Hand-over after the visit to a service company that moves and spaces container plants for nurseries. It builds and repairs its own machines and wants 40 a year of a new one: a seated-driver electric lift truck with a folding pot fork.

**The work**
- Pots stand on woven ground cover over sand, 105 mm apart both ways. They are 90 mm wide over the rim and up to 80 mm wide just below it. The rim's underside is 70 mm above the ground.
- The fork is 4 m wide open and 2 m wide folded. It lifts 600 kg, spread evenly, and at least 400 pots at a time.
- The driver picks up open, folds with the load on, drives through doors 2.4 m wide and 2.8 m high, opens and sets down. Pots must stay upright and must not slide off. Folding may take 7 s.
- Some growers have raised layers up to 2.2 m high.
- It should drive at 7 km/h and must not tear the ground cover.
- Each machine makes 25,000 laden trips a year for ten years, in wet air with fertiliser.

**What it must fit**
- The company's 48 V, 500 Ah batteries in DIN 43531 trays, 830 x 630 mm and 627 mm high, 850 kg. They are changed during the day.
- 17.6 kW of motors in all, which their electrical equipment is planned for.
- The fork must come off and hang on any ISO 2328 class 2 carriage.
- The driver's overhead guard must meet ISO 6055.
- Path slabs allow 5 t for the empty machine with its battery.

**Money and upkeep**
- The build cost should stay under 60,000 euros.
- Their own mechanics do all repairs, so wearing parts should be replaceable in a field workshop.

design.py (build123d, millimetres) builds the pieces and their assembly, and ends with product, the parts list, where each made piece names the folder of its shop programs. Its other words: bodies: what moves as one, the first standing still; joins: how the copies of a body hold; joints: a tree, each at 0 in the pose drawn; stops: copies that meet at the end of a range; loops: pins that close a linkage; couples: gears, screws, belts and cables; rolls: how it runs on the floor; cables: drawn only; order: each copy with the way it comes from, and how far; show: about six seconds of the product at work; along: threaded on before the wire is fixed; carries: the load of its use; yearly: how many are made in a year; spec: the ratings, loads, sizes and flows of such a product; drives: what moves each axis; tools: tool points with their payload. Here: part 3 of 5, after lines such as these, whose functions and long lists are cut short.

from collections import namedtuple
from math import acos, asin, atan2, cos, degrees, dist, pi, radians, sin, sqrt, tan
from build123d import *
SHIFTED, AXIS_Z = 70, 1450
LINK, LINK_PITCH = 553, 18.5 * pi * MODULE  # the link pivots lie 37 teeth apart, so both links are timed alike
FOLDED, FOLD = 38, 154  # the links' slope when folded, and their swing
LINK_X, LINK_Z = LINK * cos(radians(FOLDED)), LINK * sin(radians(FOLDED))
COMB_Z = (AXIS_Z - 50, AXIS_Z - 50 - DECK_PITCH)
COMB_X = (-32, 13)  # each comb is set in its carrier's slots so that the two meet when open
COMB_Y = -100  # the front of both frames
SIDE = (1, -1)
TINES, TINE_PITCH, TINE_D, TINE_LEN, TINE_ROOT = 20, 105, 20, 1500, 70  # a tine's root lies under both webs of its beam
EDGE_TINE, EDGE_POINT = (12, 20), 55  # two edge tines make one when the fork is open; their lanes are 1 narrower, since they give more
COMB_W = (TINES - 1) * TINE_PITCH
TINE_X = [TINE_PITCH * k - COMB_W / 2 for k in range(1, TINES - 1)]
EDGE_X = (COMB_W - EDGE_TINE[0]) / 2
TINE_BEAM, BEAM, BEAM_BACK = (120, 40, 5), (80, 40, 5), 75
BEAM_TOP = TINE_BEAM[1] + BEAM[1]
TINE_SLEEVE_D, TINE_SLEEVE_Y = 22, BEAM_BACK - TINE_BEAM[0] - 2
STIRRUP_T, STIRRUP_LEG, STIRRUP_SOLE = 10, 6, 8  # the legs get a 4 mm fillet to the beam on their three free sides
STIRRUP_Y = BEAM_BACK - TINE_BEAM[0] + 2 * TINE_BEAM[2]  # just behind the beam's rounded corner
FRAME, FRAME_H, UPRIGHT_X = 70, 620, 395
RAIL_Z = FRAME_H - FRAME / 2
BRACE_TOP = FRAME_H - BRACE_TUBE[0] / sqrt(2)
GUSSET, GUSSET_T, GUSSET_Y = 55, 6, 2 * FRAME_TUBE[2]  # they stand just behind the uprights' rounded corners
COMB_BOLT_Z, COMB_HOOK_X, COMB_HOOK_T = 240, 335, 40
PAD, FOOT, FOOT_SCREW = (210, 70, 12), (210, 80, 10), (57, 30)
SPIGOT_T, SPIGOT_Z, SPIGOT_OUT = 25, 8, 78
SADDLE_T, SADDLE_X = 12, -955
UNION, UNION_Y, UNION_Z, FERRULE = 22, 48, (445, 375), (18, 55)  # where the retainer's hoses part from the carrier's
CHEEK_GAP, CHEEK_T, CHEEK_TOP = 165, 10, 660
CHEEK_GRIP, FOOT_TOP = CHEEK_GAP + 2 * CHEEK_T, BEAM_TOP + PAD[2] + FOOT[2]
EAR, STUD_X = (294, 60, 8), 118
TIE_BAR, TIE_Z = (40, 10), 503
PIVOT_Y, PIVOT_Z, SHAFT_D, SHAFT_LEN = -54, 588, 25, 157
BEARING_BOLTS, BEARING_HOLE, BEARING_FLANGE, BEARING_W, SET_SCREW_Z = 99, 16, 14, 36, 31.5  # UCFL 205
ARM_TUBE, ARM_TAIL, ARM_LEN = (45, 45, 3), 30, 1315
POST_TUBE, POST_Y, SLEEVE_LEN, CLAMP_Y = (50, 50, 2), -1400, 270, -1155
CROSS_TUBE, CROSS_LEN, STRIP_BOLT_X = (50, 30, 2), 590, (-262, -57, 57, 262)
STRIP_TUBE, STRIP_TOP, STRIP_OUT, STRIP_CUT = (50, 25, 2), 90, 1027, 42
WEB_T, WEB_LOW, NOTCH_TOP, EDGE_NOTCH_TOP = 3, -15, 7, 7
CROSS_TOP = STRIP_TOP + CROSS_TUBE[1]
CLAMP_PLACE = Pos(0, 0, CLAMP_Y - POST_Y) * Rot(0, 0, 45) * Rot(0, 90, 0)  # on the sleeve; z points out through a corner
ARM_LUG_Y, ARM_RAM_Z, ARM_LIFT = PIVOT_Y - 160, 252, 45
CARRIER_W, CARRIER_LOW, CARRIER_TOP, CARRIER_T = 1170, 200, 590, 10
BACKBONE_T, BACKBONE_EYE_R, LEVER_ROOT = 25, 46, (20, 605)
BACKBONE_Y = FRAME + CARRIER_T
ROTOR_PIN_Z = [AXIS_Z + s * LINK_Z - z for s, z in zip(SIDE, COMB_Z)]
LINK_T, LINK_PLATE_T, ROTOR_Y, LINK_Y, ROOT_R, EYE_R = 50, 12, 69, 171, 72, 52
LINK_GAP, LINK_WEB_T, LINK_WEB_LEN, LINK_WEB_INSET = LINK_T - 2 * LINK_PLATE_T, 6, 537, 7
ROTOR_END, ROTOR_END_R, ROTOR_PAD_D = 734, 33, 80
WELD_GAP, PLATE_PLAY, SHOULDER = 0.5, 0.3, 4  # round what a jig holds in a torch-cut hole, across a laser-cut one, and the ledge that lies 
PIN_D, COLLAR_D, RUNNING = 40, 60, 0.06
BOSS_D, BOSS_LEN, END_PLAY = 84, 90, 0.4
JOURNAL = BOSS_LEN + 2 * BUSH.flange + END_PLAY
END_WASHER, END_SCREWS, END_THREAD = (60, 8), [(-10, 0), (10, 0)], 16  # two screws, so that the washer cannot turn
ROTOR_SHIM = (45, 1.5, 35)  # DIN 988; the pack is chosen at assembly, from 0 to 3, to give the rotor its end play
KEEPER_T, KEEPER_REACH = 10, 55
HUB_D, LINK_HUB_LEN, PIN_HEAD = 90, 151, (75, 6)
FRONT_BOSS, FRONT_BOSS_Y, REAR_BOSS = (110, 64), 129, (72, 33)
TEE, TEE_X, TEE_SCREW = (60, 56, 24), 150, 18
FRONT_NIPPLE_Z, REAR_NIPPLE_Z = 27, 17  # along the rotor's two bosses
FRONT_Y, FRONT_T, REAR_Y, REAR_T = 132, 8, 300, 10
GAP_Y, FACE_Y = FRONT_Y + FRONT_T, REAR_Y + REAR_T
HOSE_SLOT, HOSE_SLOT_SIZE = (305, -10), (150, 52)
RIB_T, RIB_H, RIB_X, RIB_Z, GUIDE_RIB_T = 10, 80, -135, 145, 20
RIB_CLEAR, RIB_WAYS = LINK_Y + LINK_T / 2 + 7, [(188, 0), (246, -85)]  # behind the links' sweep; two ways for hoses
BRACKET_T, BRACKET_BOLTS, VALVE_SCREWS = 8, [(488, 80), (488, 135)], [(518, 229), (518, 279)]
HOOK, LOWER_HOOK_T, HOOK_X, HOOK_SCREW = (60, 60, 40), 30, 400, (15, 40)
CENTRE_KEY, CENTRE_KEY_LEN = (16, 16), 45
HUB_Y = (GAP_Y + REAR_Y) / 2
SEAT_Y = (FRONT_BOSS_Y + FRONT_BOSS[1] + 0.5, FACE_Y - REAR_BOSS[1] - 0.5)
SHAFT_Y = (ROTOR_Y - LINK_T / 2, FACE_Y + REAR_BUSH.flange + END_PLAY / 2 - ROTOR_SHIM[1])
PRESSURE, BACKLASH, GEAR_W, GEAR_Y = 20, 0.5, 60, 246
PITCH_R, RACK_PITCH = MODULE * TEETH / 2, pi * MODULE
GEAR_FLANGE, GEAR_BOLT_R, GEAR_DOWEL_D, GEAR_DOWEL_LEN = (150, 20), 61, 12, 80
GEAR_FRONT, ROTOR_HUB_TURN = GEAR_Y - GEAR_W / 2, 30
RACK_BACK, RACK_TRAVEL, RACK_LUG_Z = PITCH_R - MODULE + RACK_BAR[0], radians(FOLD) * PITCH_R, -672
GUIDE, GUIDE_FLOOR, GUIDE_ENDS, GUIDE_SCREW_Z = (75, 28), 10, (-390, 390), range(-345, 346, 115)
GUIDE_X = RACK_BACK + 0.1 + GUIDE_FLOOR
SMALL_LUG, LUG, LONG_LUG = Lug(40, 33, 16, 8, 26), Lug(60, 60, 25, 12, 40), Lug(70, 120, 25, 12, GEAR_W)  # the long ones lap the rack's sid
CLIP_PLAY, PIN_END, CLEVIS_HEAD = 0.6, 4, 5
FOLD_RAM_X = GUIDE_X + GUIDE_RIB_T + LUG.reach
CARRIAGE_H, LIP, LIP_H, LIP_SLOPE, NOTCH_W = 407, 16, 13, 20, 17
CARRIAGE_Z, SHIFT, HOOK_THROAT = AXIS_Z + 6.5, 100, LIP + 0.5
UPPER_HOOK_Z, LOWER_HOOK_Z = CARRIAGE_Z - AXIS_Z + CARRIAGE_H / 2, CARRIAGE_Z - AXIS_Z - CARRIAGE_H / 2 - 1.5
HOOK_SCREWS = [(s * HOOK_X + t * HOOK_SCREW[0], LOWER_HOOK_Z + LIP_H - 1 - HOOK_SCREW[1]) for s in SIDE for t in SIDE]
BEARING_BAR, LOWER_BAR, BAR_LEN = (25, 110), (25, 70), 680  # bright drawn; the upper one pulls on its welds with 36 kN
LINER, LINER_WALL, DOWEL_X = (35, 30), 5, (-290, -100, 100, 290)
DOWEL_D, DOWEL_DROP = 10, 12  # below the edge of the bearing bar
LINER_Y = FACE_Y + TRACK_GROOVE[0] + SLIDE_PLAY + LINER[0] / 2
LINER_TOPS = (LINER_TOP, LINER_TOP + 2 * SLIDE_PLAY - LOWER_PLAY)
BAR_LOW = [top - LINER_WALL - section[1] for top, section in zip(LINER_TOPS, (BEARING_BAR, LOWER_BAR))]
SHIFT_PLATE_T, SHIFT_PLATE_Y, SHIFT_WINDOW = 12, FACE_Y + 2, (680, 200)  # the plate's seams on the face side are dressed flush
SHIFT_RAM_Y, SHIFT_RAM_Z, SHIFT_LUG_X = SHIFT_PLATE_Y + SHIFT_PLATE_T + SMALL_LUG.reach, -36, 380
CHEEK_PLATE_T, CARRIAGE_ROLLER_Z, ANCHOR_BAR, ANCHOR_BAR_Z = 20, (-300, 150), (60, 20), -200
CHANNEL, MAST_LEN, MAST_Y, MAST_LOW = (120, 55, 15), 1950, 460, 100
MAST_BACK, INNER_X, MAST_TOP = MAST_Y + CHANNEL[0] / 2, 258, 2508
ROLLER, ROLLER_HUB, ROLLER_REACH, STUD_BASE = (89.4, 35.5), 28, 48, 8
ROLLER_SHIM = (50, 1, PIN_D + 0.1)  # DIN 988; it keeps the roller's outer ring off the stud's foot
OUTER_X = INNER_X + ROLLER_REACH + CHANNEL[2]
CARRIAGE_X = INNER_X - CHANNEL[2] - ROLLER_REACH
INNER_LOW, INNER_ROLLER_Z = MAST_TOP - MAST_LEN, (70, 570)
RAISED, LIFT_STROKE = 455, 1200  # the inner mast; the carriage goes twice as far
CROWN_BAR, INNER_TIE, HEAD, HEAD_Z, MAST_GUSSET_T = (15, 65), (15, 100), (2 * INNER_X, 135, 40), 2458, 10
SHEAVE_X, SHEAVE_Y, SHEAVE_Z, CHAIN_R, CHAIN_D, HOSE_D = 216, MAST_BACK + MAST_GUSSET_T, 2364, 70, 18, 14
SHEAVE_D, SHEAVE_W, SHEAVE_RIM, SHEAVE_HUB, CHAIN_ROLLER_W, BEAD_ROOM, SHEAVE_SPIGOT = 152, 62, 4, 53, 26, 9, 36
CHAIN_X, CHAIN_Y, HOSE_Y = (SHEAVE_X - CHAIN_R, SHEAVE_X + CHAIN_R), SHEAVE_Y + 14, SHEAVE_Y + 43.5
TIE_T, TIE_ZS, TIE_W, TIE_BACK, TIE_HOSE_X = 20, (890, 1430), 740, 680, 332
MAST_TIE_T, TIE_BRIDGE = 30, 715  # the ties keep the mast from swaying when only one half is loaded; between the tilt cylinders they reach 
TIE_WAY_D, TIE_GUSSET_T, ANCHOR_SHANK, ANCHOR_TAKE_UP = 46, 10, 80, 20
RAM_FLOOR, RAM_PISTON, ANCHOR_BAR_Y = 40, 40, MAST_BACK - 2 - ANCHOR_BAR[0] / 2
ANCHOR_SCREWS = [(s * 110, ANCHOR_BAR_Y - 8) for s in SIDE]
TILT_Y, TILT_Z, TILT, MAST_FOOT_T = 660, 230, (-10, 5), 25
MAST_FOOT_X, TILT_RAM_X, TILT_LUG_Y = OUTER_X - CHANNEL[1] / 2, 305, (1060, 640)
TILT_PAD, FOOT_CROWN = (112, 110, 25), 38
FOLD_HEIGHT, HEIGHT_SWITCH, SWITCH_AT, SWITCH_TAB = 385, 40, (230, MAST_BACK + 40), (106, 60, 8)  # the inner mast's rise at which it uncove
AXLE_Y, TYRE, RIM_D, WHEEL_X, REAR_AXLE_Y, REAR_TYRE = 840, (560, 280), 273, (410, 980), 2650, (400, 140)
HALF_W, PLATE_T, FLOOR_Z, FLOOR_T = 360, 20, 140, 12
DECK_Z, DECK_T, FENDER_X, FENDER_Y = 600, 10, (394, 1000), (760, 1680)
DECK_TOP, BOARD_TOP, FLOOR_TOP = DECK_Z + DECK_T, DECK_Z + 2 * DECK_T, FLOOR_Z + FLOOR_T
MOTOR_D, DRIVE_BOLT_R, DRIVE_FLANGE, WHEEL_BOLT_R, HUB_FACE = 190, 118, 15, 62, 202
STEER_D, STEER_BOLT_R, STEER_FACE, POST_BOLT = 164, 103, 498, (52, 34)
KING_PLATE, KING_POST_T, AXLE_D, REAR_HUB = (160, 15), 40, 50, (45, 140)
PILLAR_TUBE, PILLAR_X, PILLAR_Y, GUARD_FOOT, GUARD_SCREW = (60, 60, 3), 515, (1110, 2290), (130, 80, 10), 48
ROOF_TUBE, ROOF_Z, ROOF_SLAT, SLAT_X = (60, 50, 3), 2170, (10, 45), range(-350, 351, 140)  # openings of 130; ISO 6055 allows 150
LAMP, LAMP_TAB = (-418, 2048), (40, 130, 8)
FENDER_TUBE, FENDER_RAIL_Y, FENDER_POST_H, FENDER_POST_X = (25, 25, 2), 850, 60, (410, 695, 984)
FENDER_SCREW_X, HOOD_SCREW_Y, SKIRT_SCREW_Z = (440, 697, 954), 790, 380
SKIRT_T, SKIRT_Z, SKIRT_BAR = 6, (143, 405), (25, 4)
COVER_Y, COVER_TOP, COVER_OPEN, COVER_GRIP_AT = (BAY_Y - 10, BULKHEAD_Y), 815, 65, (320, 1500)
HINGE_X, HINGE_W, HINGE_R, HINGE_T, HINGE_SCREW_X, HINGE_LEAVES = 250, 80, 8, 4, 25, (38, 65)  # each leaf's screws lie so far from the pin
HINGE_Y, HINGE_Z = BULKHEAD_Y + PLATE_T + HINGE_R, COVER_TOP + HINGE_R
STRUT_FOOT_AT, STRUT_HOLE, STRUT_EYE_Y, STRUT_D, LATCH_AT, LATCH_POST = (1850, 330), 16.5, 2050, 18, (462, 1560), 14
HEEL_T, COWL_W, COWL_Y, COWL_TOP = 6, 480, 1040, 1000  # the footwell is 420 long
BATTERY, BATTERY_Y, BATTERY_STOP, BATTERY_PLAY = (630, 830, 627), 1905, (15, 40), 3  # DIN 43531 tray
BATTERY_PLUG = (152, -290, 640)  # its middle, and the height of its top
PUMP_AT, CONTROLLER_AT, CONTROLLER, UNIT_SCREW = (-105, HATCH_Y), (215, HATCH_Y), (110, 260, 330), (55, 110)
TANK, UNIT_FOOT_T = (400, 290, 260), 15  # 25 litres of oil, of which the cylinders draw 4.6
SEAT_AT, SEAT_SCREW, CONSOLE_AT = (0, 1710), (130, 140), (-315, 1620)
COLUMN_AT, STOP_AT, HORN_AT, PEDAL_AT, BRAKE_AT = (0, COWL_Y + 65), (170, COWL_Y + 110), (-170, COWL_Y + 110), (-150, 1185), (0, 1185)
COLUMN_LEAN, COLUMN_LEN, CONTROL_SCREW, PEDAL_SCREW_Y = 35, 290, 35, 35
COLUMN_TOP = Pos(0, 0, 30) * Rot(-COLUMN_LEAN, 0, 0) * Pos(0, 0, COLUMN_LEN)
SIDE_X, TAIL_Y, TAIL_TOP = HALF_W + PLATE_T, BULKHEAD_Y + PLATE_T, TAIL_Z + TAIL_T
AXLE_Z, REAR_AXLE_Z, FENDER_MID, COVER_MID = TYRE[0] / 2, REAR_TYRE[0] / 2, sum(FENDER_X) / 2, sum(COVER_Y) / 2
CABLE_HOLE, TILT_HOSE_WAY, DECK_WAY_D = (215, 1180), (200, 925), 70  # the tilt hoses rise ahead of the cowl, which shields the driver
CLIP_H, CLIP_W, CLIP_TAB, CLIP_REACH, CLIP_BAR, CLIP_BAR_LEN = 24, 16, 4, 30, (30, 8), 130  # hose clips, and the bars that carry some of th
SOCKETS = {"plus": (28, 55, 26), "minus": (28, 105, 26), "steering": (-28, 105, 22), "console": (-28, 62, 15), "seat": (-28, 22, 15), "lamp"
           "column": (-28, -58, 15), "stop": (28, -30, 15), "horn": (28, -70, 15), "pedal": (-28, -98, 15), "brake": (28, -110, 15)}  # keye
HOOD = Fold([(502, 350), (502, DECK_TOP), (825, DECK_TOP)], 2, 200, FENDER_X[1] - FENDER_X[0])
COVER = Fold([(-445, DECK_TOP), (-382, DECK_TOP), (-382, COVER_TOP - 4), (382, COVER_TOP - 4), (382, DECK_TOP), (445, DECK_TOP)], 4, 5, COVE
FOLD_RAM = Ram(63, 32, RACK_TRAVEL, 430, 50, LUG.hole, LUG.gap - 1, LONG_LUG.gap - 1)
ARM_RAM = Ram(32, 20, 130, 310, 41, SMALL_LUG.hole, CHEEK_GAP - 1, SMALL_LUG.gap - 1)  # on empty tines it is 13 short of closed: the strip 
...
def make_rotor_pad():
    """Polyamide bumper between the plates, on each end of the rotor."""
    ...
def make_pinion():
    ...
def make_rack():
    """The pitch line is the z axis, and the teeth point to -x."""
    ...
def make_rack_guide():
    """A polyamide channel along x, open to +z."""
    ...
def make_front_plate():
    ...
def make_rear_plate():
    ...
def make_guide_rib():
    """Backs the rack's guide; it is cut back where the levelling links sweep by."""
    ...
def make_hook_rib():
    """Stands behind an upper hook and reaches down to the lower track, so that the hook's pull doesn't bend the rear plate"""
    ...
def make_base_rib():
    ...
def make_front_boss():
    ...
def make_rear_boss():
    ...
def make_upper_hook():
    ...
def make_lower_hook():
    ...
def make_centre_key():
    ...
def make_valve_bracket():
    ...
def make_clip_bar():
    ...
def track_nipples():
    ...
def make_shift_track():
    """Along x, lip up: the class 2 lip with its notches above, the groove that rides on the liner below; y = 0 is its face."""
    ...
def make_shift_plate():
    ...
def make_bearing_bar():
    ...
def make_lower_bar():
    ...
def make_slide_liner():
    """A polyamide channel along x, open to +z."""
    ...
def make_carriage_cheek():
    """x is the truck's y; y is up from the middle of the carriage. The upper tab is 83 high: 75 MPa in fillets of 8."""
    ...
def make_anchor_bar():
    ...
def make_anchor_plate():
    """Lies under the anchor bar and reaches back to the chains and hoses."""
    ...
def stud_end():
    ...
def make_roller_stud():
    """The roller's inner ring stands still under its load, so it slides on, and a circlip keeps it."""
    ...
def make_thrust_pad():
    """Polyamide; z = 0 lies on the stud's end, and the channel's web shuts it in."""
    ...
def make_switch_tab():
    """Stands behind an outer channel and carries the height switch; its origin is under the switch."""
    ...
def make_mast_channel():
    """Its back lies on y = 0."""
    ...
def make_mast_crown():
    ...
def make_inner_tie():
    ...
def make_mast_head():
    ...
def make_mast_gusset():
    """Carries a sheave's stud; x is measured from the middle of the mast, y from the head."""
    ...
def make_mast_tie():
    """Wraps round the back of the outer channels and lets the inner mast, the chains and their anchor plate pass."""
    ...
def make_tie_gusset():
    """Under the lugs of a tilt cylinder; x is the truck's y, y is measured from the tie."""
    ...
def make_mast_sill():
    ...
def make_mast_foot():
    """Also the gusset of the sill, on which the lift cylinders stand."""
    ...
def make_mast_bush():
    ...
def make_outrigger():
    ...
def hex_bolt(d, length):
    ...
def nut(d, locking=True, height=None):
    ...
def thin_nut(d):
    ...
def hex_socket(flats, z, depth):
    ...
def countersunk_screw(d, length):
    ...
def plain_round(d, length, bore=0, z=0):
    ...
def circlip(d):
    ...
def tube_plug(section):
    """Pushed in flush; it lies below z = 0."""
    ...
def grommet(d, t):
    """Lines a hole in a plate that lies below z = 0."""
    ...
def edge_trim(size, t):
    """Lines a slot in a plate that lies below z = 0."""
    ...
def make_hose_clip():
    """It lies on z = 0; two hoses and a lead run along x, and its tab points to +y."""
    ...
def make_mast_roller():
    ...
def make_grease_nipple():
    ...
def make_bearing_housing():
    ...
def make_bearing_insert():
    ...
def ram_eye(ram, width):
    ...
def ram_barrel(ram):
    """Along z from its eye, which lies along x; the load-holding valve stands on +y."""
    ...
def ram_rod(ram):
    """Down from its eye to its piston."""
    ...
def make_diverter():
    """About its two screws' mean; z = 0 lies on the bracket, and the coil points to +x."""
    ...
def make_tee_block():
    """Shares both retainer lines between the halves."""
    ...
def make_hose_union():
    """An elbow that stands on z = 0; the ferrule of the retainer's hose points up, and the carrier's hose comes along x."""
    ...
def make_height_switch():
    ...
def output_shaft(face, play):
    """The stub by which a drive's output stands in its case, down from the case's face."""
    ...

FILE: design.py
def make_rear_hub():
    w = REAR_HUB[1]
    with BuildPart() as p:
        revolved((PIN_D / 2, 0.2), (45, 0.2), (45, 60), (112, 60), (112, 0), (120, 0), (120, w), (112, w), (112, 80), (45, 80), (45, w), (PIN_D / 2, w))
    return p.part


def make_steer_case():
    """z points down from the top of the tail plate."""
    face = TAIL_TOP - STEER_FACE - 22
    with BuildPart() as p:
        revolved((0, -215), (65, -215, 10), (65, -110), (85, -110, 8), (85, -DRIVE_FLANGE), (118, -DRIVE_FLANGE), (118, 0), (STEER_D / 2, 0), (STEER_D / 2, face), *output_shaft(face, 0.04))
        holes(M[12].clear, *STEER_BOLTS)
    return p.part


def make_steer_flange():
    end = TAIL_TOP - STEER_FACE
    with BuildPart() as p:
        revolved((0, end), (80, end), (80, end - 20), (40, end - 20), *output_shaft(end - 22, 0)[1:])
        holes(12, *POST_BOLTS)
    return p.part


def make_battery():
    w, depth, h = BATTERY
    with BuildPart() as p:
        block((-w / 2, w / 2), (-depth / 2, depth / 2), (0, h), 10)
        with Locations((0, 0, h - 40)):
            Box(w - 16, depth - 16, 40, align=LOW, mode=Mode.SUBTRACT)
            with GridLocations(152, 135, 4, 6):  # 24 cells
                Cylinder(18, 22, align=LOW)
        x, y, top = BATTERY_PLUG
        block((x - 45, x + 45), (y - 60, y + 60), (h - 40, top), 6)
    return p.part


def unit_foot():
    block((-UNIT_SCREW[0] - 15, UNIT_SCREW[0] + 15), (-UNIT_SCREW[1] - 25, UNIT_SCREW[1] + 25), (0, UNIT_FOOT_T), 8)


def unit_threads():
    holes(10, *(at(x, y, 0, "-z") for x, y in corners_of(*UNIT_SCREW)[::2]), depth=UNIT_FOOT_T + 3)


def make_pump_unit():
    """Tank below; on its lid the motor with the pump, the valve block and the filler."""
    (w, depth, h), lid = TANK, UNIT_FOOT_T + TANK[2]
    with BuildPart() as p:
        unit_foot()
        block((-w / 2, w / 2), (-depth / 2, depth / 2), (UNIT_FOOT_T, lid), 15)
        with Locations(at(-190, 60, lid + 64, "+x")):
            Cylinder(68, 250, align=LOW)
            Cylinder(45, 310, align=LOW)
        block((30, 180), (-depth / 2, -55), (lid, lid + 110), 4)
        block((130, 190), (80, 140), (lid, lid + 60), 4)  # the motor's terminals
        with Locations((-130, -85, lid)):
            Cylinder(35, 50, align=LOW)
        unit_threads()
    return p.part


def make_controller():
    w, depth, h = CONTROLLER
    with BuildPart() as p:
        unit_foot()
        block((-w / 2, w / 2), (-depth / 2, depth / 2), (UNIT_FOOT_T, h - 12), 8)
        for x, y, d in SOCKETS.values():
            with Locations((x, y, h - 12)):
                Cylinder(d / 2, 12, align=LOW)
        with Locations((w / 2 + 7, 0, 30)):
            with GridLocations(0, 18, 1, 13):
                Box(16, 4, 250, align=LOW)
        unit_threads()
    return p.part


def hinge_leaf(reach, *knuckles):
    """About the pin, which lies along z; the leaf's screws lie at -x, and it is relieved between its knuckles."""
    r = HINGE_R
    block((-reach - 20, -r - 2), (-r, HINGE_T - r), (-HINGE_W / 2, HINGE_W / 2))
    for low, high in knuckles:
        block((-r - 2, 0), (-r, HINGE_T - r), (low, high))
        with Locations((0, 0, low)):
            Cylinder(r, high - low, align=LOW)
    holes(M[8].clear, *(at(-reach, 0, s * HINGE_SCREW_X, "+y") for s in SIDE))


def make_hinge_leaf():
    with BuildPart() as p:
        hinge_leaf(HINGE_LEAVES[0], (-HINGE_W / 2, -HINGE_W / 4), (HINGE_W / 4, HINGE_W / 2))
        Cylinder(HINGE_R / 2, HINGE_W)
    return p.part


def make_hinge_flap():
    with BuildPart() as p:
        hinge_leaf(HINGE_LEAVES[1], (0.3 - HINGE_W / 4, HINGE_W / 4 - 0.3))
        holes(HINGE_R + 0.1, (0, 0))
    return p.part


def strut_stations():
    """Along the barrel, from its eye: floor and roof of the chamber, and its mouth."""
    mouth = STRUT.closed - STRUT.neck
    return mouth - 20 - STRUT.stroke - 10, mouth - 20, mouth


def make_strut_barrel():
    (floor, roof, mouth), r = strut_stations(), STRUT.bore / 2
    with BuildPart() as p:
        Cylinder(STRUT_D / 2, mouth, align=LOW)
        ram_eye(STRUT, STRUT.base_w)
        revolved((0, floor), (r, floor), (r, roof), (STRUT.rod / 2 + 0.04, roof), (STRUT.rod / 2 + 0.04, mouth), (0, mouth), mode=Mode.SUBTRACT)
    return p.part


def make_strut_rod():
    end, r = strut_stations()[0] - STRUT.closed, STRUT.bore / 2 - 0.04
    with BuildPart() as p:
        revolved((0, 0), (STRUT.rod / 2, 0), (STRUT.rod / 2, end + 10), (r, end + 10), (r, end), (0, end))
        ram_eye(STRUT, STRUT.eye_w)
    return p.part


def make_latch_post():
    """Screws into the deck, which lies below z = 0."""
    r, low = LATCH_POST / 2, COVER.t + 0.1
    with BuildPart() as p:
        revolved((0, -DECK_T), (5, -DECK_T), (5, 0), (12, 0), (12, low), (r, low), (r, low + 10.1), (12, low + 10.1), (12, low + 18), (0, low + 18))
        hex_socket(8, low + 18, 5)
    return p.part


def make_latch_lever():
    """Its nose, at -x, lies over the cover's flange."""
    with BuildPart() as p:
        with BuildSketch(Plane.XY.offset(COVER.t + 0.15)):
            with Locations((15, 0)):
                SlotOverall(130, 26)
            Circle(LATCH_POST / 2 + 0.05, mode=Mode.SUBTRACT)
        extrude(amount=10)
        with Locations((67, 0, COVER.t + 10)):
            Cylinder(10, 45, align=LOW)
    return p.part


def control_base(w, depth, h):
    """The foot of a control, with two tapped holes from below."""
    block((-w / 2, w / 2), (-depth / 2, depth / 2), (0, h), 10)
    holes(8, *(at(s * CONTROL_SCREW, 0, 0, "-z") for s in SIDE), depth=16)

def make_seat():
    with BuildPart() as p:
        block((-180, 180), (-190, 190), (0, 70), 20)
        extrude(Plane.YZ * outline((-240, 70, 20), (215, 70, 20), (300, 520, 35), (205, 535, 35), (135, 165, 40), (-240, 185, 45)), amount=235, both=True)
        for s in SIDE:  # hip restraints
            extrude(Plane.YZ.offset(s * 240) * outline((0, 90, 10), (200, 90, 10), (225, 330, 30), (20, 300, 40)), amount=10, both=True)
        with Locations(at(250, 150, 130, "+x")):  # the lap belt's reel, and its buckle on the other side
            Cylinder(35, 45, align=LOW)
        block((-262, -250), (125, 165), (110, 250), 4)
        holes(8, *(at(x, y, 0, "-z") for x, y in corners_of(*SEAT_SCREW)), depth=16)
    return p.part


def make_console():
    with BuildPart() as p:
        control_base(100, 260, 170)
        for k in range(4):  # finger levers: lift, tilt, shift, fork
            with Locations((24 * k - 36, -90, 170)):
                Cylinder(6, 45, align=LOW)
    return p.part


def make_stop_button():
    with BuildPart() as p:
        control_base(96, 70, 45)
        revolved((0, 45), (11, 45), (11, 62), (20, 62), (20, 75, 8), (0, 75))
    return p.part


def make_horn():
    with BuildPart() as p:
        control_base(96, 70, 20)
        revolved((0, 20), (34, 20), (34, 45, 8), (12, 45), (12, 50), (0, 50))
    return p.part


def pedal(width):
    with BuildPart() as p:
        block((-50, 50), (-60, 60), (0, 10), 8)
        extrude(Plane.YZ * outline((55, 10), (55, 22), (-55, 85, 5), (-55, 10)), amount=20, both=True)
        extrude(Plane.YZ * outline((5, 45), (10, 54), (-55, 91), (-60, 82)), amount=width / 2, both=True)
        holes(M[10].clear, *((s * CONTROL_SCREW, PEDAL_SCREW_Y) for s in SIDE))
    return p.part


def make_column():
    with BuildPart() as p:
        control_base(110, 90, 50)
        with Locations(COLUMN_TOP):
            Cylinder(28, COLUMN_LEN, align=(Align.CENTER, Align.CENTER, Align.MAX))
        holes(24.1, COLUMN_TOP, depth=40)
        holes(32.1, COLUMN_TOP * Pos(0, 0, -29.9), depth=10.2)
    return p.part


def make_steering_wheel():
    with BuildPart() as p:
        revolved((0, -40), (16, -40), (16, -30), (12, -30), (12, 2), (38, 2), (38, 34, 10), (0, 34))
        with Locations((0, 0, 22)):
            Torus(140, 13)
            with PolarLocations(85, 3, 90):
                Box(110, 24, 10)
    return p.part


def make_lamp_shell():
    """z points forward; its back lies on the tab."""
    with BuildPart() as p:
        revolved((0, 0), (50, 0, 20), (50, 50), (42, 50), (42, 44), (0, 44))
        holes(8, at(way="-z"), depth=14)
    return p.part


# ======== Places

def on(frames, *places):
    return [frame * place for frame in frames for place in places]


def copies_of(piece, places):
    return [place * piece for place in places]


def point(place, x=0, y=0, z=0):
    return [round(v, 3) for v in (place * Pos(x, y, z)).position]


def lugs(clevises, size):
    """A clevis is a place at the middle of its pin, z toward the pin's head, y away from the lugs' feet."""
    return on(clevises, Pos(0, -size.reach, size.gap / 2), Pos(0, -size.reach, -size.gap / 2 - size.t))


def clips(heads, d, across):
    return on(heads, at(0, 0, -across - CLIP_PLAY - 0.05, "-z"))


def ends(bars, length):
    return on(bars, at(0, 0, length / 2), at(0, 0, -length / 2, "-z"))


def bushes(bosses, length):
    return on(bosses, at(0, 0, -length / 2), at(0, 0, length / 2, "-z"))


def ram_places(base, eye, pin_way):
    """Of the barrel and of the rod, between two clevises."""
    return [Location(Plane(end.position, pin_way, eye.position - base.position)) for end in (base, eye)]


BASE, SHIFTER, CARRIAGE = Pos(SHIFTED, 0, AXIS_Z), Pos(SHIFTED, 0, CARRIAGE_Z), Pos(0, 0, CARRIAGE_Z)
CARRIERS = [Pos(SHIFTED, COMB_Y, z) for z in COMB_Z]
COMBS = [carrier * Pos(x, 0, 0) for carrier, x in zip(CARRIERS, COMB_X)]
BOTH_ENDS, UP_AND_DOWN = (Pos(), Pos(0, FRAME, 0) * Rot(0, 0, 180)), (Pos(), Rot(0, 180, 0))
UPRIGHTS = [end * at(UPRIGHT_X, FRAME / 2, BEAM_TOP) for end in BOTH_ENDS]
BRACES = [end * Location(Plane((UPRIGHT_X + FRAME / 2, FRAME / 2, BRACE_TOP), (1, 0, 1), (1, 0, -1))) for end in BOTH_ENDS]
GUSSETS = [place for s in SIDE for place in (at(s * UPRIGHT_X + FRAME / 2, GUSSET_Y + GUSSET_T, BEAM_TOP, "-y"), at(s * UPRIGHT_X - FRAME / 2, GUSSET_Y, BEAM_TOP, "+y"))]
COMB_HOOKS = [at(s * COMB_HOOK_X - COMB_HOOK_T / 2, FRAME, CARRIER_TOP, "+x") for s in SIDE]
TINE_BEAM_AT = at(0, BEAM_BACK - TINE_BEAM[0] / 2, TINE_BEAM[1] / 2, "+x")
BEAM_AT = at(0, BEAM_BACK - BEAM[0] / 2, BEAM_TOP - BEAM[1] / 2, "+x")
RAIL_AT = at(0, FRAME / 2, RAIL_Z, "+x", 90)
COMB_BOLT_FRONT = on(COMBS, *(at(s * UPRIGHT_X, 0, COMB_BOLT_Z, "-y") for s in SIDE))
COMB_BOLT_BACK = on(COMBS, *(at(s * UPRIGHT_X, BACKBONE_Y, COMB_BOLT_Z, "+y") for s in SIDE))
STUDS = on(COMBS, *(at(s * STUD_X, 0, RAIL_Z, "-y") for s in SIDE))
BEARINGS = on(COMBS, *(at(s * CHEEK_GAP / 2, PIVOT_Y, PIVOT_Z, way) for s, way in zip(SIDE, IN)))
BEARING_SEATS = on(BEARINGS, *(at(0, s * BEARING_BOLTS / 2, BEARING_FLANGE) for s in SIDE))
FOOT_SCREWS = on(COMBS, *(at(s * FOOT_SCREW[0], FOOT_SCREW[1], FOOT_TOP) for s in SIDE))
CROSSPIECES = on(COMBS, at(0, POST_Y, CROSS_TOP - CROSS_TUBE[1] / 2, "+x"))
SLEEVES = on(COMBS, at(0, POST_Y, PIVOT_Z, "+y", 90))
STRIP_Y, STRIP_Z = POST_Y + STRIP_TUBE[0] / 2, STRIP_TOP - STRIP_TUBE[1] / 2

ROTOR = BASE * at(0, ROTOR_Y, 0, "-y", FOLDED)
LINKS = [BASE * at(0, LINK_Y, s * LINK_PITCH, "-y", FOLDED + turn) for s, turn in zip(SIDE, (0, 180))]
LINK_ARMS = [ROTOR, ROTOR * Rot(0, 0, 180), *LINKS]
BOSSES, LINK_PLATES = on(LINK_ARMS, Pos(LINK, 0, 0)), (Pos(0, 0, -LINK_T / 2), Pos(0, 0, LINK_GAP / 2))
LINK_WEBS = [Rot(turn, 0, 0) * Rot(0, 0, -degrees(asin((ROOT_R - EYE_R) / LINK))) * at(LINK_WEB_LEN / 2, ROOT_R - LINK_WEB_INSET, 0, "-y") for turn in (0, 180)]
LINK_HUBS = [BASE * at(0, HUB_Y, s * LINK_PITCH, "-y", turn - degrees(LINK_PITCH / PITCH_R)) for s, turn in zip(SIDE, (0, 180))]
PINIONS = [*on(LINK_HUBS, Pos(0, 0, HUB_Y - GEAR_FRONT - GEAR_W)), BASE * at(0, GEAR_FRONT + GEAR_W, 0, "-y")]
GEAR_DOWELS, GEAR_SCREWS = (on(PINIONS, *(Pos(x, y) for x, y in places)) for places in gear_holes())
ROTOR_SHAFT = BASE * at(0, SHAFT_Y[0], 0, "+y")
ROTOR_PADS = on([ROTOR], *(at(s * ROTOR_END, 0, -LINK_GAP / 2) for s in SIDE))
FRONT_BOSS_AT, REAR_BOSS_AT = BASE * at(0, FRONT_BOSS_Y, 0, "+y"), BASE * at(0, FACE_Y, 0, "-y", 180)
KEEPERS = [BASE * at(0, FACE_Y, s * LINK_PITCH, "+y", 90 - 90 * s) for s in SIDE]
GUIDE_AT = BASE * at(GUIDE_X, GEAR_Y, 0, "-x", 90)
VALVE_AT = BASE * at(VALVE_SCREWS[0][0], GAP_Y + BRACKET_T, (VALVE_SCREWS[0][1] + VALVE_SCREWS[1][1]) / 2, "-y")

ROLLER_STUDS = [*(CARRIAGE * at(s * CARRIAGE_X, MAST_Y, z, way) for s, way in zip(SIDE, OUT) for z in CARRIAGE_ROLLER_Z),
                *(at(s * INNER_X, MAST_Y, INNER_LOW + z, way) for s, way in zip(SIDE, OUT) for z in INNER_ROLLER_Z)]
ANCHOR_Z = ANCHOR_BAR_Z - ANCHOR_BAR[1] / 2
ANCHOR_SEATS = [*(CARRIAGE * at(s * CHAIN_X[0], CHAIN_Y, ANCHOR_Z) for s in SIDE), *(at(s * CHAIN_X[1], CHAIN_Y, TIE_ZS[1] + MAST_TIE_T) for s in SIDE)]
ANCHORS = on(ANCHOR_SEATS, Pos(0, 0, ANCHOR_TAKE_UP))
SHEAVES = [at(s * SHEAVE_X, SHEAVE_Y + END_PLAY / 2, SHEAVE_Z, "+y") for s in SIDE]
DRIVES = [at(s * SIDE_X, AXLE_Y, AXLE_Z, way) for s, way in zip(SIDE, OUT)]
STEER = at(0, REAR_AXLE_Y, TAIL_TOP, "-z")
REAR_WHEELS = [at(s * REAR_HUB[0], REAR_AXLE_Y, REAR_AXLE_Z, way) for s, way in zip(SIDE, OUT)]
COLUMN = at(*COLUMN_AT, COWL_TOP)
LAMP_AT = at(LAMP[0], PILLAR_Y[0] - LAMP_TAB[2] / 2, LAMP[1], "-y")
ROOF_MID, ROOF_AXIS = sum(PILLAR_Y) / 2, ROOF_Z + ROOF_TUBE[1] / 2
ROOF_RAILS = [at(s * PILLAR_X, ROOF_MID, ROOF_AXIS, "-y") for s in SIDE]
FENDER_RAILS = [at(s * FENDER_MID, FENDER_RAIL_Y, DECK_TOP + FENDER_POST_H + FENDER_TUBE[1] / 2, "+x") for s in SIDE]
SKIRT_Y = HOOD.line[0][0] - HOOD.t
SKIRT_BOLTS = [at(s * x, SKIRT_Y - SKIRT_T - SKIRT_BAR[1], SKIRT_SCREW_Z, "-y") for s in SIDE for x in FENDER_SCREW_X]

END_WASHERS = [*on(BOSSES, at(0, 0, -JOURNAL / 2, "-z")), BASE * at(0, SHAFT_Y[1] + ROTOR_SHIM[1], 0, "+y"),
               *on(REAR_WHEELS, Pos(0, 0, REAR_HUB[1] + END_PLAY)), *on(SHEAVES, Pos(0, 0, SHEAVE_HUB + END_PLAY / 2))]

ARM_EYES = on(COMBS, at(0, ARM_LUG_Y, PIVOT_Z - ARM_TUBE[1] / 2 - SMALL_LUG.reach, "+x", 180))
ARM_RAM_FEET = on(COMBS, at(0, PIVOT_Y, ARM_RAM_Z, "+x"))
TRACKS = [SHIFTER * way * at(0, FACE_Y, CARRIAGE_H / 2) for way in UP_AND_DOWN]
LINERS = [CARRIAGE * way * at(0, LINER_Y, top, "-z") for way, top in zip(UP_AND_DOWN, LINER_TOPS)]
SHIFT_EYE, SHIFT_FOOT = SHIFTER * at(SHIFT_LUG_X, SHIFT_RAM_Y, SHIFT_RAM_Z), CARRIAGE * at(CHEEK_PLATE_T / 2 - CARRIAGE_X, SHIFT_RAM_Y, SHIFT_RAM_Z, turn=180)
FOLD_EYE, FOLD_FOOT = BASE * at(FOLD_RAM_X, GEAR_Y, RACK_LUG_Z, "-y", -90), BASE * at(FOLD_RAM_X, GEAR_Y, FOLD_RAM_Z, "+y", 90)
MAST_PIVOTS = [at(s * MAST_FOOT_X, TILT_Y, TILT_Z, way, s * 90) for s, way in zip(SIDE, OUT)]
TILT_FEET = [at(s * TILT_RAM_X, TILT_LUG_Y[0], DECK_TOP + TILT_PAD[2] + LUG.reach, way) for s, way in zip(SIDE, OUT)]
TILT_EYES = [at(s * TILT_RAM_X, TILT_LUG_Y[1], TIE_ZS[0] + MAST_TIE_T + LUG.reach, way) for s, way in zip(SIDE, OUT)]
HINGES = [at(s * HINGE_X, HINGE_Y, HINGE_Z, "+x") for s in SIDE]
HINGE_LEAF_TURN = Rot(0, 0, 90) * Rot(180, 0, 0)  # the fixed leaf hangs down the back of the bulkhead
FLAP_SCREWS = [at(x, HINGE_Y - HINGE_LEAVES[1], COVER_TOP + HINGE_T) for x in HINGE_SCREWS_X]
LATCHES = [at(x, y, DECK_TOP, turn=turn) for (x, y), turn in zip(LATCHES_AT, (0, 180))]
STRUT_X = STRUT.base_w / 2 + 0.5 - HALF_W
STRUT_FOOT, STRUT_EYE = at(STRUT_X, *STRUT_FOOT_AT, "+x"), at(STRUT_X, STRUT_EYE_Y, COVER_TOP - COVER.t - SMALL_LUG.reach, "+x", 180)
STRUT_RAMS = ram_places(STRUT_FOOT, STRUT_EYE, (1, 0, 0))
SMALL_CLEVISES, CLEVISES = [*ARM_EYES, SHIFT_EYE, SHIFT_FOOT, STRUT_EYE], [*MAST_PIVOTS, *TILT_FEET, *TILT_EYES, FOLD_FOOT]
PIN_HEADS, RACK_PIN_HEAD = on(CLEVISES, Pos(0, 0, grip(LUG) / 2)), FOLD_EYE * Pos(0, 0, grip(LONG_LUG) / 2)
SHORT_PIN_HEADS = [*on(SMALL_CLEVISES, Pos(0, 0, grip(SMALL_LUG) / 2)), at(-SIDE_X, *STRUT_FOOT_AT, "-x")]
LONG_PIN_HEADS = on(ARM_RAM_FEET, Pos(0, 0, CHEEK_GRIP / 2))
ARM_RAMS = [ram_places(foot, eye, (-1, 0, 0)) for foot, eye in zip(ARM_RAM_FEET, ARM_EYES)]
TILT_RAMS = [ram_places(foot, eye, (1, 0, 0)) for foot, eye in zip(TILT_FEET, TILT_EYES)]
FOLD_RAMS, SHIFT_RAMS = ram_places(FOLD_FOOT, FOLD_EYE, (0, 1, 0)), ram_places(SHIFT_FOOT, SHIFT_EYE, (0, 0, -1))

NIPPLES = [*on(BOSSES, greaseway(BOSS_D / 2)), *on(LINK_HUBS, hub_nipple()),
           FRONT_BOSS_AT * at(FRONT_BOSS[0] / 2, 0, FRONT_NIPPLE_Z, "+x"), REAR_BOSS_AT * at(REAR_BOSS[0] / 2 + SHOULDER, 0, REAR_NIPPLE_Z, "+x"),
           *(at(s * MAST_FOOT_X, TILT_Y, TILT_Z + FOOT_CROWN) for s in SIDE), *on(TRACKS, *track_nipples())]
UNIONS = [comb * at(-s * (UPRIGHT_X + FRAME / 2), UNION_Y, z, way, turn) for comb, s, way, turn in zip(COMBS, SIDE, IN, (180, 0)) for z in UNION_Z]
SWITCH = at(*SWITCH_AT, INNER_LOW - RAISED + FOLD_HEIGHT - HEIGHT_SWITCH / 2)
# Two hose clips each on the upper half, the lower half, the rotor, the carriage and the outer mast
HALF_CLIPS, ROTOR_CLIP = (((0, 335), (-200, 240)), ((-150, 540), (250, 540))), (330, -104)
CARRIAGE_CLIP, MAST_CLIP = (CHAIN_X[0] + 2, ANCHOR_Z + CLIP_BAR_LEN - 15), (TIE_HOSE_X, TIE_ZS[1] + 170)
HOSE_CLIPS = [*(carrier * at(x, BACKBONE_Y, z, "+y", turn) for carrier, places, turn in zip(CARRIERS, HALF_CLIPS, (180, 0)) for x, z in places),
              *on(LINK_ARMS[:2], at(*ROTOR_CLIP, LINK_T / 2, "-z", 180)),
              *(CARRIAGE * at(s * (CARRIAGE_CLIP[0] + CLIP_H / 2), HOSE_Y, CARRIAGE_CLIP[1], way, s * 90) for s, way in zip(SIDE, IN)),
              *(at(s * (MAST_CLIP[0] - CLIP_H / 2), HOSE_Y, MAST_CLIP[1], way, s * 90) for s, way in zip(SIDE, OUT))]
CLIP_BARS = [*on(HOSE_CLIPS[4:6], at(0, CLIP_BAR_LEN / 2 - 25, -CLIP_BAR[1] / 2, "+y")),
             *(CARRIAGE * at(s * (CARRIAGE_CLIP[0] + (CLIP_H + CLIP_BAR[1]) / 2), HOSE_Y + CLIP_REACH, ANCHOR_Z + CLIP_BAR_LEN / 2, turn=90) for s in SIDE),
             *on(HOSE_CLIPS[8:], at(0, HOSE_Y - MAST_BACK - CLIP_BAR_LEN / 2, -CLIP_BAR[1] / 2, "+y"))]


if __name__ == "__main__":
    tine_beam, beam, upright, top_rail, brace, gusset = make_tine_beam(), make_beam(), make_upright(), make_top_rail(), make_brace(), make_gusset()
    comb_hook, comb_pad, carrier_plate, strip_tube, strip_web = make_comb_hook(), make_comb_pad(), make_carrier_plate(), make_strip_tube(), make_strip_web()
    bolt_sleeve, mast_channel, outrigger, mast_gusset = make_bolt_sleeve(), make_mast_channel(), make_outrigger(), make_mast_gusset()
    upper, lower = COMBS
    assembly = Compound(children=[
        # Combs
        upper * TINE_BEAM_AT * tine_beam,  # Upper tine beam-1
        lower * TINE_BEAM_AT * tine_beam,  # Lower tine beam-1
        upper * BEAM_AT * beam,  # Upper beam-1
        lower * BEAM_AT * beam,  # Lower beam-1
        upper * RAIL_AT * top_rail,  # Upper top rail-1
        lower * RAIL_AT * top_rail,  # Lower top rail-1
        *copies_of(upright, on([upper], *UPRIGHTS)),  # Upper upright
        *copies_of(upright, on([lower], *UPRIGHTS)),  # Lower upright
        *copies_of(bolt_sleeve, on(COMB_BOLT_FRONT[:2], at(way="-z"))),  # Upper bolt sleeve
        *copies_of(bolt_sleeve, on(COMB_BOLT_FRONT[2:], at(way="-z"))),  # Lower bolt sleeve
        *copies_of(brace, on([upper], *BRACES)),  # Upper brace
        *copies_of(brace, on([lower], *BRACES)),  # Lower brace
        *copies_of(gusset, on([upper], *GUSSETS)),  # Upper gusset
        *copies_of(gusset, on([lower], *GUSSETS)),  # Lower gusset
        *copies_of(comb_hook, on([upper], *COMB_HOOKS)),  # Upper comb hook
        *copies_of(comb_hook, on([lower], *COMB_HOOKS)),  # Lower comb hook
        upper * at(0, FRAME / 2, BEAM_TOP) * comb_pad,  # Upper comb pad-1
        lower * at(0, FRAME / 2, BEAM_TOP) * comb_pad,  # Lower comb pad-1
        *copies_of(make_tine(), on(COMBS, *(at(x, TINE_ROOT, -TINE_D / 2, "-y") for x in TINE_X))),  # Tine
        *copies_of(make_edge_tine(), on(COMBS, *(at(s * EDGE_X, TINE_ROOT, -EDGE_TINE[1] / 2, "-y", turn) for s, turn in zip(SIDE, (0, 180))))),  # Edge tine
        *copies_of(make_tine_sleeve(), on(COMBS, *(at(x, TINE_SLEEVE_Y, -TINE_D / 2, "-y") for x in TINE_X))),  # Tine sleeve
        *copies_of(make_stirrup(), on(COMBS, *(at(x, STIRRUP_Y, 0, "+y") for x in TINE_X))),  # Stirrup
        *copies_of(make_edge_stirrup(), on(COMBS, at(COMB_W / 2, STIRRUP_Y, 0, "+y"), at(-COMB_W / 2, STIRRUP_Y + STIRRUP_T, 0, "-y"))),  # Edge stirrup
        upper * at(COMB_W / 2, BEAM_BACK, SPIGOT_Z) * make_spigot(),  # Spigot-1
        lower * at(SADDLE_X, BEAM_BACK, 0, "+x") * make_saddle(),  # Saddle-1
        *copies_of(tube_plug(TINE_BEAM), ends(on(COMBS, TINE_BEAM_AT), COMB_W)),  # Tine beam plug
        *copies_of(tube_plug(BEAM), ends(on(COMBS, BEAM_AT), COMB_W)),  # Beam plug
        *copies_of(plain_round(12, 30), STUDS),  # Weld stud
        *copies_of(make_hose_union(), UNIONS),  # Hose union
        *copies_of(hex_bolt(16, 110), on(COMB_BOLT_FRONT, Pos(0, 0, WASHERS[16][1]))),  # Comb bolt
        *copies_of(plain_round(*WASHERS[16]), COMB_BOLT_FRONT + COMB_BOLT_BACK),  # Comb washer
        *copies_of(nut(16), on(COMB_BOLT_BACK, Pos(0, 0, WASHERS[16][1]))),  # Comb nut
        # Retainers
        *copies_of(make_cheek(), on(COMBS, at(CHEEK_GAP / 2, 0, 0, "+x"), at(-CHEEK_GRIP / 2, 0, 0, "+x"))),  # Cheek
        *copies_of(make_cheek_foot(), on(COMBS, at(0, FOOT_SCREW[1] - 5, FOOT_TOP - FOOT[2]))),  # Cheek foot
        *copies_of(make_cheek_ear(), on(COMBS, at(0, 0, RAIL_Z, "-y"))),  # Cheek ear
        *copies_of(make_cheek_tie(), on(COMBS, at(0, PIVOT_Y, TIE_Z, "+x"))),  # Cheek tie
        *copies_of(plain_round(*WASHERS[10]), FOOT_SCREWS),  # Foot washer
        *copies_of(hex_bolt(10, 25), on(FOOT_SCREWS, Pos(0, 0, WASHERS[10][1]))),  # Foot screw
        *copies_of(plain_round(*WASHERS[12]), on(STUDS, Pos(0, 0, EAR[2]))),  # Stud washer
        *copies_of(nut(12), on(STUDS, Pos(0, 0, EAR[2] + WASHERS[12][1]))),  # Stud nut
        *copies_of(make_bearing_housing(), BEARINGS),  # Bearing housing
        *copies_of(make_bearing_insert(), BEARINGS),  # Bearing insert
        *copies_of(plain_round(6, 6, z=-6), on(BEARINGS, at(0, SHAFT_D / 2 + 6, SET_SCREW_Z, "+y"))),  # Set screw
        *copies_of(hex_bolt(12, 45), on(BEARINGS, *(at(0, s * BEARING_BOLTS / 2, -CHEEK_T, "-z") for s in SIDE))),  # Bearing bolt
        *copies_of(plain_round(*WASHERS[12]), BEARING_SEATS),  # Bearing washer
        *copies_of(nut(12), on(BEARING_SEATS, Pos(0, 0, WASHERS[12][1]))),  # Bearing nut
        *copies_of(make_arm(), on(COMBS, at(0, PIVOT_Y, PIVOT_Z, "-y"))),  # Arm
        *copies_of(tube_plug(ARM_TUBE), on(COMBS, at(0, PIVOT_Y + ARM_TAIL, PIVOT_Z, "+y"))),  # Arm plug
        *copies_of(make_arm_shaft(), on(COMBS, at(0, PIVOT_Y, PIVOT_Z, "+x"))),  # Arm shaft
        *copies_of(make_sleeve(), SLEEVES),  # Sleeve
        *copies_of(nut(12, locking=False), on(SLEEVES, CLAMP_PLACE * Pos(0, 0, corner_reach(POST_TUBE)))),  # Clamp nut
        *copies_of(hex_bolt(12, 30), on(SLEEVES, CLAMP_PLACE * Pos(0, 0, corner_reach(ARM_TUBE) + 30))),  # Clamp screw
        *copies_of(thin_nut(12), on(SLEEVES, CLAMP_PLACE * Pos(0, 0, corner_reach(POST_TUBE) + M[12].nut))),  # Clamp lock nut
        *copies_of(make_post(), on(COMBS, at(0, POST_Y, CROSS_TOP, turn=-90))),  # Post
        *copies_of(make_crosspiece(), CROSSPIECES),  # Crosspiece
        *copies_of(tube_plug(CROSS_TUBE), ends(CROSSPIECES, CROSS_LEN)),  # Cross plug
        *[comb * at(0, POST_Y, STRIP_Z, way, 90) * strip_tube for comb, way in zip(COMBS, OUT)],  # Strip tube
        upper * at(0, STRIP_Y + WEB_T, 0, "-y") * strip_web,  # Strip web-1
        lower * at(0, STRIP_Y, 0, "+y") * strip_web,  # Strip web-2
        *copies_of(tube_plug(STRIP_TUBE), [comb * at(-s * STRIP_OUT, POST_Y, STRIP_Z, way) for comb, s, way in zip(COMBS, SIDE, IN)]),  # Strip plug
        *copies_of(make_cross_spacer(), on(COMBS, *(at(x, POST_Y, STRIP_TOP) for x in STRIP_BOLT_X))),  # Cross spacer
        *copies_of(make_strip_spacer(), on(COMBS, *(at(x, POST_Y, STRIP_TOP, "-z") for x in STRIP_BOLT_X))),  # Strip spacer
        *copies_of(hex_bolt(8, 70), on(COMBS, *(at(x, POST_Y, CROSS_TOP) for x in STRIP_BOLT_X))),  # Strip bolt
        *copies_of(nut(8), on(COMBS, *(at(x, POST_Y, STRIP_TOP - STRIP_TUBE[1], "-z") for x in STRIP_BOLT_X))),  # Strip nut
        *copies_of(ram_barrel(ARM_RAM), [ram[0] for ram in ARM_RAMS]),  # Retainer barrel
        *copies_of(ram_rod(ARM_RAM), [ram[1] for ram in ARM_RAMS]),  # Retainer rod
        # Carriers and links
        CARRIERS[0] * at(0, BACKBONE_Y, 0, "-y") * carrier_plate,  # Carrier plate-1
        CARRIERS[1] * at(0, FRAME, 0, "+y") * carrier_plate,  # Carrier plate-2
        CARRIERS[0] * at(0, BACKBONE_Y + BACKBONE_T, 0, "-y") * make_carrier_lever(),  # Carrier lever-1
        CARRIERS[1] * at(-LINK_X, BACKBONE_Y + BACKBONE_T, ROTOR_PIN_Z[1], "-y") * make_carrier_spine(),  # Carrier spine-1
        *copies_of(make_short_pin(), on(BOSSES[:2], at(0, 0, ROTOR_Y - COMB_Y - BACKBONE_Y, "-z"))),  # Short pin
        *copies_of(make_long_pin(), on(BOSSES[2:], at(0, 0, LINK_Y - COMB_Y - BACKBONE_Y, "-z"))),  # Long pin
        *copies_of(make_rotor(), on([ROTOR], *LINK_PLATES)),  # Rotor
        ROTOR_SHAFT * make_rotor_shaft(),  # Rotor shaft-1
        BASE * at(0, SEAT_Y[0], 0, "+y", ROTOR_HUB_TURN) * make_rotor_hub(),  # Rotor hub-1
        BASE * at(0, SHAFT_Y[1], 0, "+y") * plain_round(*ROTOR_SHIM),  # Rotor shim-1
        *copies_of(make_rotor_pad(), ROTOR_PADS),  # Rotor pad
        *copies_of(hex_bolt(10, 65), on(ROTOR_PADS, Pos(0, 0, LINK_T - LINK_PLATE_T))),  # Pad screw
        *copies_of(nut(10), on(ROTOR_PADS, at(0, 0, -LINK_PLATE_T, "-z"))),  # Pad nut

        ROTOR * at(TEE_X, 0, -LINK_T / 2, "-z") * make_tee_block(),  # Tee block-1
        *copies_of(hex_bolt(8, 35), on([ROTOR], *(at(TEE_X + s * TEE_SCREW, 0, -LINK_T / 2 - TEE[2], "-z") for s in SIDE))),  # Tee screw
        *copies_of(make_levelling_link(), on(LINKS, *LINK_PLATES)),  # Levelling link
        *copies_of(make_link_web(), on(LINK_ARMS, *LINK_WEBS)),  # Link web
        *copies_of(make_link_boss(), BOSSES),  # Link boss
        *copies_of(make_link_hub(), LINK_HUBS),  # Link hub
        *copies_of(make_link_pin(), [BASE * at(0, FRONT_Y, s * LINK_PITCH, "+y") for s in SIDE]),  # Link pin
        *copies_of(make_pin_keeper(), KEEPERS),  # Pin keeper
        *copies_of(hex_bolt(8, 20), on(KEEPERS, *(Pos(x, y, KEEPER_T) for x, y in (*END_SCREWS, (0, -KEEPER_REACH))))),  # Keeper screw
        *copies_of(make_bush(), bushes(BOSSES, BOSS_LEN) + bushes(LINK_HUBS, LINK_HUB_LEN)),  # Bush
        FRONT_BOSS_AT * make_rotor_bush(),  # Rotor bush-1
        REAR_BOSS_AT * make_rear_bush(),  # Rear bush-1
        *copies_of(make_grease_nipple(), NIPPLES),  # Grease nipple
        *copies_of(make_pivot_washer(), END_WASHERS[:len(BOSSES)]),  # Pivot washer
        *copies_of(make_end_washer(), END_WASHERS[len(BOSSES):]),  # End washer
        *copies_of(countersunk_screw(8, 20), on(END_WASHERS, *(Pos(x, y, END_WASHER[1]) for x, y in END_SCREWS))),  # End screw
        # Hose clips
        *copies_of(make_clip_bar(), CLIP_BARS),  # Clip bar
        *copies_of(make_hose_clip(), HOSE_CLIPS),  # Hose clip
        *copies_of(plain_round(8, 16), on(HOSE_CLIPS, Pos(0, CLIP_REACH, 0))),  # Clip stud
        *copies_of(nut(8), on(HOSE_CLIPS, Pos(0, CLIP_REACH, CLIP_TAB))),  # Clip nut
        # Base and fold drive
        BASE * at(0, GAP_Y, 0, "-y") * make_front_plate(),  # Front plate-1
        BASE * at(0, FACE_Y, 0, "-y") * make_rear_plate(),  # Rear plate-1
        BASE * at(HOSE_SLOT[0], GAP_Y, HOSE_SLOT[1], "+y") * edge_trim(HOSE_SLOT_SIZE, FRONT_T),  # Slot trim-1
        BASE * at(GUIDE_X, 0, 0, "+x") * make_guide_rib(),  # Guide rib-1
        *copies_of(make_base_rib(), [BASE * at(RIB_X, HUB_Y, s * RIB_Z, "-y") for s in SIDE]),  # Base rib
        *copies_of(make_hook_rib(), [BASE * at(s * HOOK_X - RIB_T / 2, 0, 0, "+x") for s in SIDE]),  # Hook rib
        *copies_of(grommet(DECK_WAY_D, RIB_T), [BASE * at(HOOK_X + RIB_T / 2, y, z, "+x") for y, z in RIB_WAYS]),  # Rib grommet
        FRONT_BOSS_AT * make_front_boss(),  # Front boss-1
        REAR_BOSS_AT * make_rear_boss(),  # Rear boss-1
        *copies_of(make_upper_hook(), [BASE * at(s * HOOK_X, FACE_Y, UPPER_HOOK_Z - LIP_H + 1, "+y") for s in SIDE]),  # Upper hook
        *copies_of(make_lower_hook(), [BASE * at(s * HOOK_X, FACE_Y, LOWER_HOOK_Z + LIP_H - 1, "+y", 180) for s in SIDE]),  # Lower hook
        *copies_of(hex_bolt(10, 40), [BASE * at(x, FACE_Y + LOWER_HOOK_T, z, "+y") for x, z in HOOK_SCREWS]),  # Hook screw
        BASE * at(0, FACE_Y + CENTRE_KEY[1] / 2, UPPER_HOOK_Z - LIP_H + 1 + CENTRE_KEY_LEN / 2) * make_centre_key(),  # Centre key-1
        *copies_of(make_pinion(), PINIONS),  # Pinion
        *copies_of(plain_round(*WASHERS[12]), on(GEAR_SCREWS, at(way="-z"))),  # Gear washer
        *copies_of(hex_bolt(12, 80), on(GEAR_SCREWS, at(0, 0, -WASHERS[12][1], "-z"))),  # Gear screw
        *copies_of(plain_round(GEAR_DOWEL_D + 0.02, GEAR_DOWEL_LEN), GEAR_DOWELS),  # Gear dowel
        BASE * at(PITCH_R, GEAR_Y, 0) * make_rack(),  # Rack-1
        GUIDE_AT * make_rack_guide(),  # Rack guide-1
        *copies_of(countersunk_screw(8, 20), [GUIDE_AT * Pos(x, 0, GUIDE_FLOOR - 1) for x in GUIDE_SCREW_Z]),  # Guide screw
        FOLD_RAMS[0] * ram_barrel(FOLD_RAM),  # Fold barrel-1
        FOLD_RAMS[1] * ram_rod(FOLD_RAM),  # Fold rod-1
        BASE * at(0, GAP_Y + BRACKET_T, 0, "-y") * make_valve_bracket(),  # Valve bracket-1
        *copies_of(hex_bolt(12, 35), [BASE * at(x, FRONT_Y, z, "-y") for x, z in BRACKET_BOLTS]),  # Bracket bolt
        *copies_of(nut(12), [BASE * at(x, GAP_Y + BRACKET_T, z, "+y") for x, z in BRACKET_BOLTS]),  # Bracket nut
        VALVE_AT * make_diverter(),  # Diverter valve-1
        *copies_of(hex_bolt(10, 20), [BASE * at(x, GAP_Y, z, "-y") for x, z in VALVE_SCREWS]),  # Valve screw
        # Lugs and pins of all cylinders and of the mast's feet
        *copies_of(make_arm_lug(), lugs(ARM_EYES, SMALL_LUG)),  # Arm lug
        *copies_of(make_shift_lug(), lugs([SHIFT_EYE, STRUT_EYE], SMALL_LUG)),  # Shift lug
        *copies_of(make_shift_foot_lug(), lugs([SHIFT_FOOT], SMALL_LUG)),  # Shift foot lug
        *copies_of(make_lug(), lugs(CLEVISES, LUG)),  # Lug
        *copies_of(make_long_lug(), lugs([FOLD_EYE], LONG_LUG)),  # Long lug
        *copies_of(make_clevis_pin(), PIN_HEADS),  # Clevis pin
        RACK_PIN_HEAD * make_rack_pin(),  # Rack pin-1
        *copies_of(make_short_clevis_pin(), SHORT_PIN_HEADS),  # Short clevis pin
        *copies_of(make_long_clevis_pin(), LONG_PIN_HEADS),  # Long clevis pin
        *copies_of(circlip(LUG.hole), clips(PIN_HEADS, LUG.hole, grip(LUG)) + clips([RACK_PIN_HEAD], LUG.hole, grip(LONG_LUG))),  # Circlip
        *copies_of(circlip(SMALL_LUG.hole), clips(SHORT_PIN_HEADS, SMALL_LUG.hole, grip(SMALL_LUG)) + clips(LONG_PIN_HEADS, SMALL_LUG.hole, CHEEK_GRIP)),  # Small circlip
        # Side shifter and carriage
        *copies_of(make_shift_track(), TRACKS),  # Shift track
        SHIFTER * at(0, SHIFT_PLATE_Y, 0, "+y") * make_shift_plate(),  # Shift plate-1
        CARRIAGE * at(0, LINER_Y, BAR_LOW[0] + BEARING_BAR[1] / 2, "+x") * make_bearing_bar(),  # Bearing bar-1
        CARRIAGE * UP_AND_DOWN[1] * at(0, LINER_Y, BAR_LOW[1] + LOWER_BAR[1] / 2, "+x") * make_lower_bar(),  # Lower bar-1
        *copies_of(make_slide_liner(), LINERS),  # Slide liner
        *copies_of(bar(DOWEL_D + 0.06, LINER[0] - 1), on(LINERS, *(at(x, 0, LINER_WALL + DOWEL_DROP, "+y") for x in DOWEL_X))),  # Liner dowel
        *copies_of(make_carriage_cheek(), [CARRIAGE * at(x, 0, 0, "+x") for x in (CARRIAGE_X - CHEEK_PLATE_T, -CARRIAGE_X)]),  # Carriage cheek
        CARRIAGE * at(0, ANCHOR_BAR_Y, ANCHOR_BAR_Z, "+x") * make_anchor_bar(),  # Anchor bar-1
        CARRIAGE * at(0, 0, ANCHOR_Z - TIE_T) * make_anchor_plate(),  # Anchor plate-1
        *copies_of(hex_bolt(16, 40), [CARRIAGE * at(x, y, ANCHOR_Z + ANCHOR_BAR[1]) for x, y in ANCHOR_SCREWS]),  # Anchor screw
        SHIFT_RAMS[0] * ram_barrel(SHIFT_RAM),  # Shift barrel-1
        SHIFT_RAMS[1] * ram_rod(SHIFT_RAM),  # Shift rod-1
        # Mast
        *[at(s * INNER_X, MAST_Y, INNER_LOW, turn=s * 90) * mast_channel for s in SIDE],  # Inner channel
        *[at(s * OUTER_X, MAST_Y, MAST_LOW, turn=s * 90) * mast_channel for s in SIDE],  # Outer channel
        at(0, MAST_BACK - CHANNEL[0] + CROWN_BAR[0] / 2, MAST_TOP - CROWN_BAR[1] / 2, "+x") * make_mast_crown(),  # Mast crown-1
        at(0, MAST_BACK + INNER_TIE[0] / 2, INNER_LOW + 10 + INNER_TIE[1] / 2, "+x") * make_inner_tie(),  # Inner tie-1
        at(0, 0, HEAD_Z) * make_mast_head(),  # Mast head-1
        at(0, SHEAVE_Y, HEAD_Z, "-y") * mast_gusset,  # Mast gusset-1
        at(0, MAST_BACK, HEAD_Z, "+y") * mast_gusset,  # Mast gusset-2
        *copies_of(make_mast_tie(), [at(0, 0, z) for z in TIE_ZS]),  # Mast tie
        *copies_of(make_tie_gusset(), [at(s * MAST_FOOT_X - TIE_GUSSET_T / 2, 0, TIE_ZS[0], "+x") for s in SIDE]),  # Tie gusset
        *copies_of(grommet(TIE_WAY_D, MAST_TIE_T), [at(s * TIE_HOSE_X, HOSE_Y, z + MAST_TIE_T) for z in TIE_ZS for s in SIDE]),  # Tie grommet
        at(0, 0, MAST_LOW) * make_mast_sill(),  # Mast sill-1
        *copies_of(make_mast_foot(), [at(s * MAST_FOOT_X - MAST_FOOT_T / 2, 0, 0, "+x") for s in SIDE]),  # Mast foot
        *copies_of(make_mast_bush(), bushes(MAST_PIVOTS, MAST_FOOT_T)),  # Mast bush
        *copies_of(make_roller_stud(), ROLLER_STUDS),  # Roller stud
        *copies_of(plain_round(*ROLLER_SHIM, z=STUD_BASE), ROLLER_STUDS),  # Roller shim
        *copies_of(make_mast_roller(), on(ROLLER_STUDS, Pos(0, 0, STUD_BASE + ROLLER_SHIM[1]))),  # Mast roller
        *copies_of(circlip(PIN_D), on(ROLLER_STUDS, Pos(0, 0, STUD_BASE + ROLLER_SHIM[1] + ROLLER_HUB + CLIP_PLAY + 0.05))),  # Roller circlip
        *copies_of(make_thrust_pad(), on(ROLLER_STUDS, Pos(0, 0, stud_end()))),  # Thrust pad
        SWITCH * Pos(0, 0, -SWITCH_TAB[2]) * make_switch_tab(),  # Switch tab-1
        SWITCH * make_height_switch(),  # Height switch-1
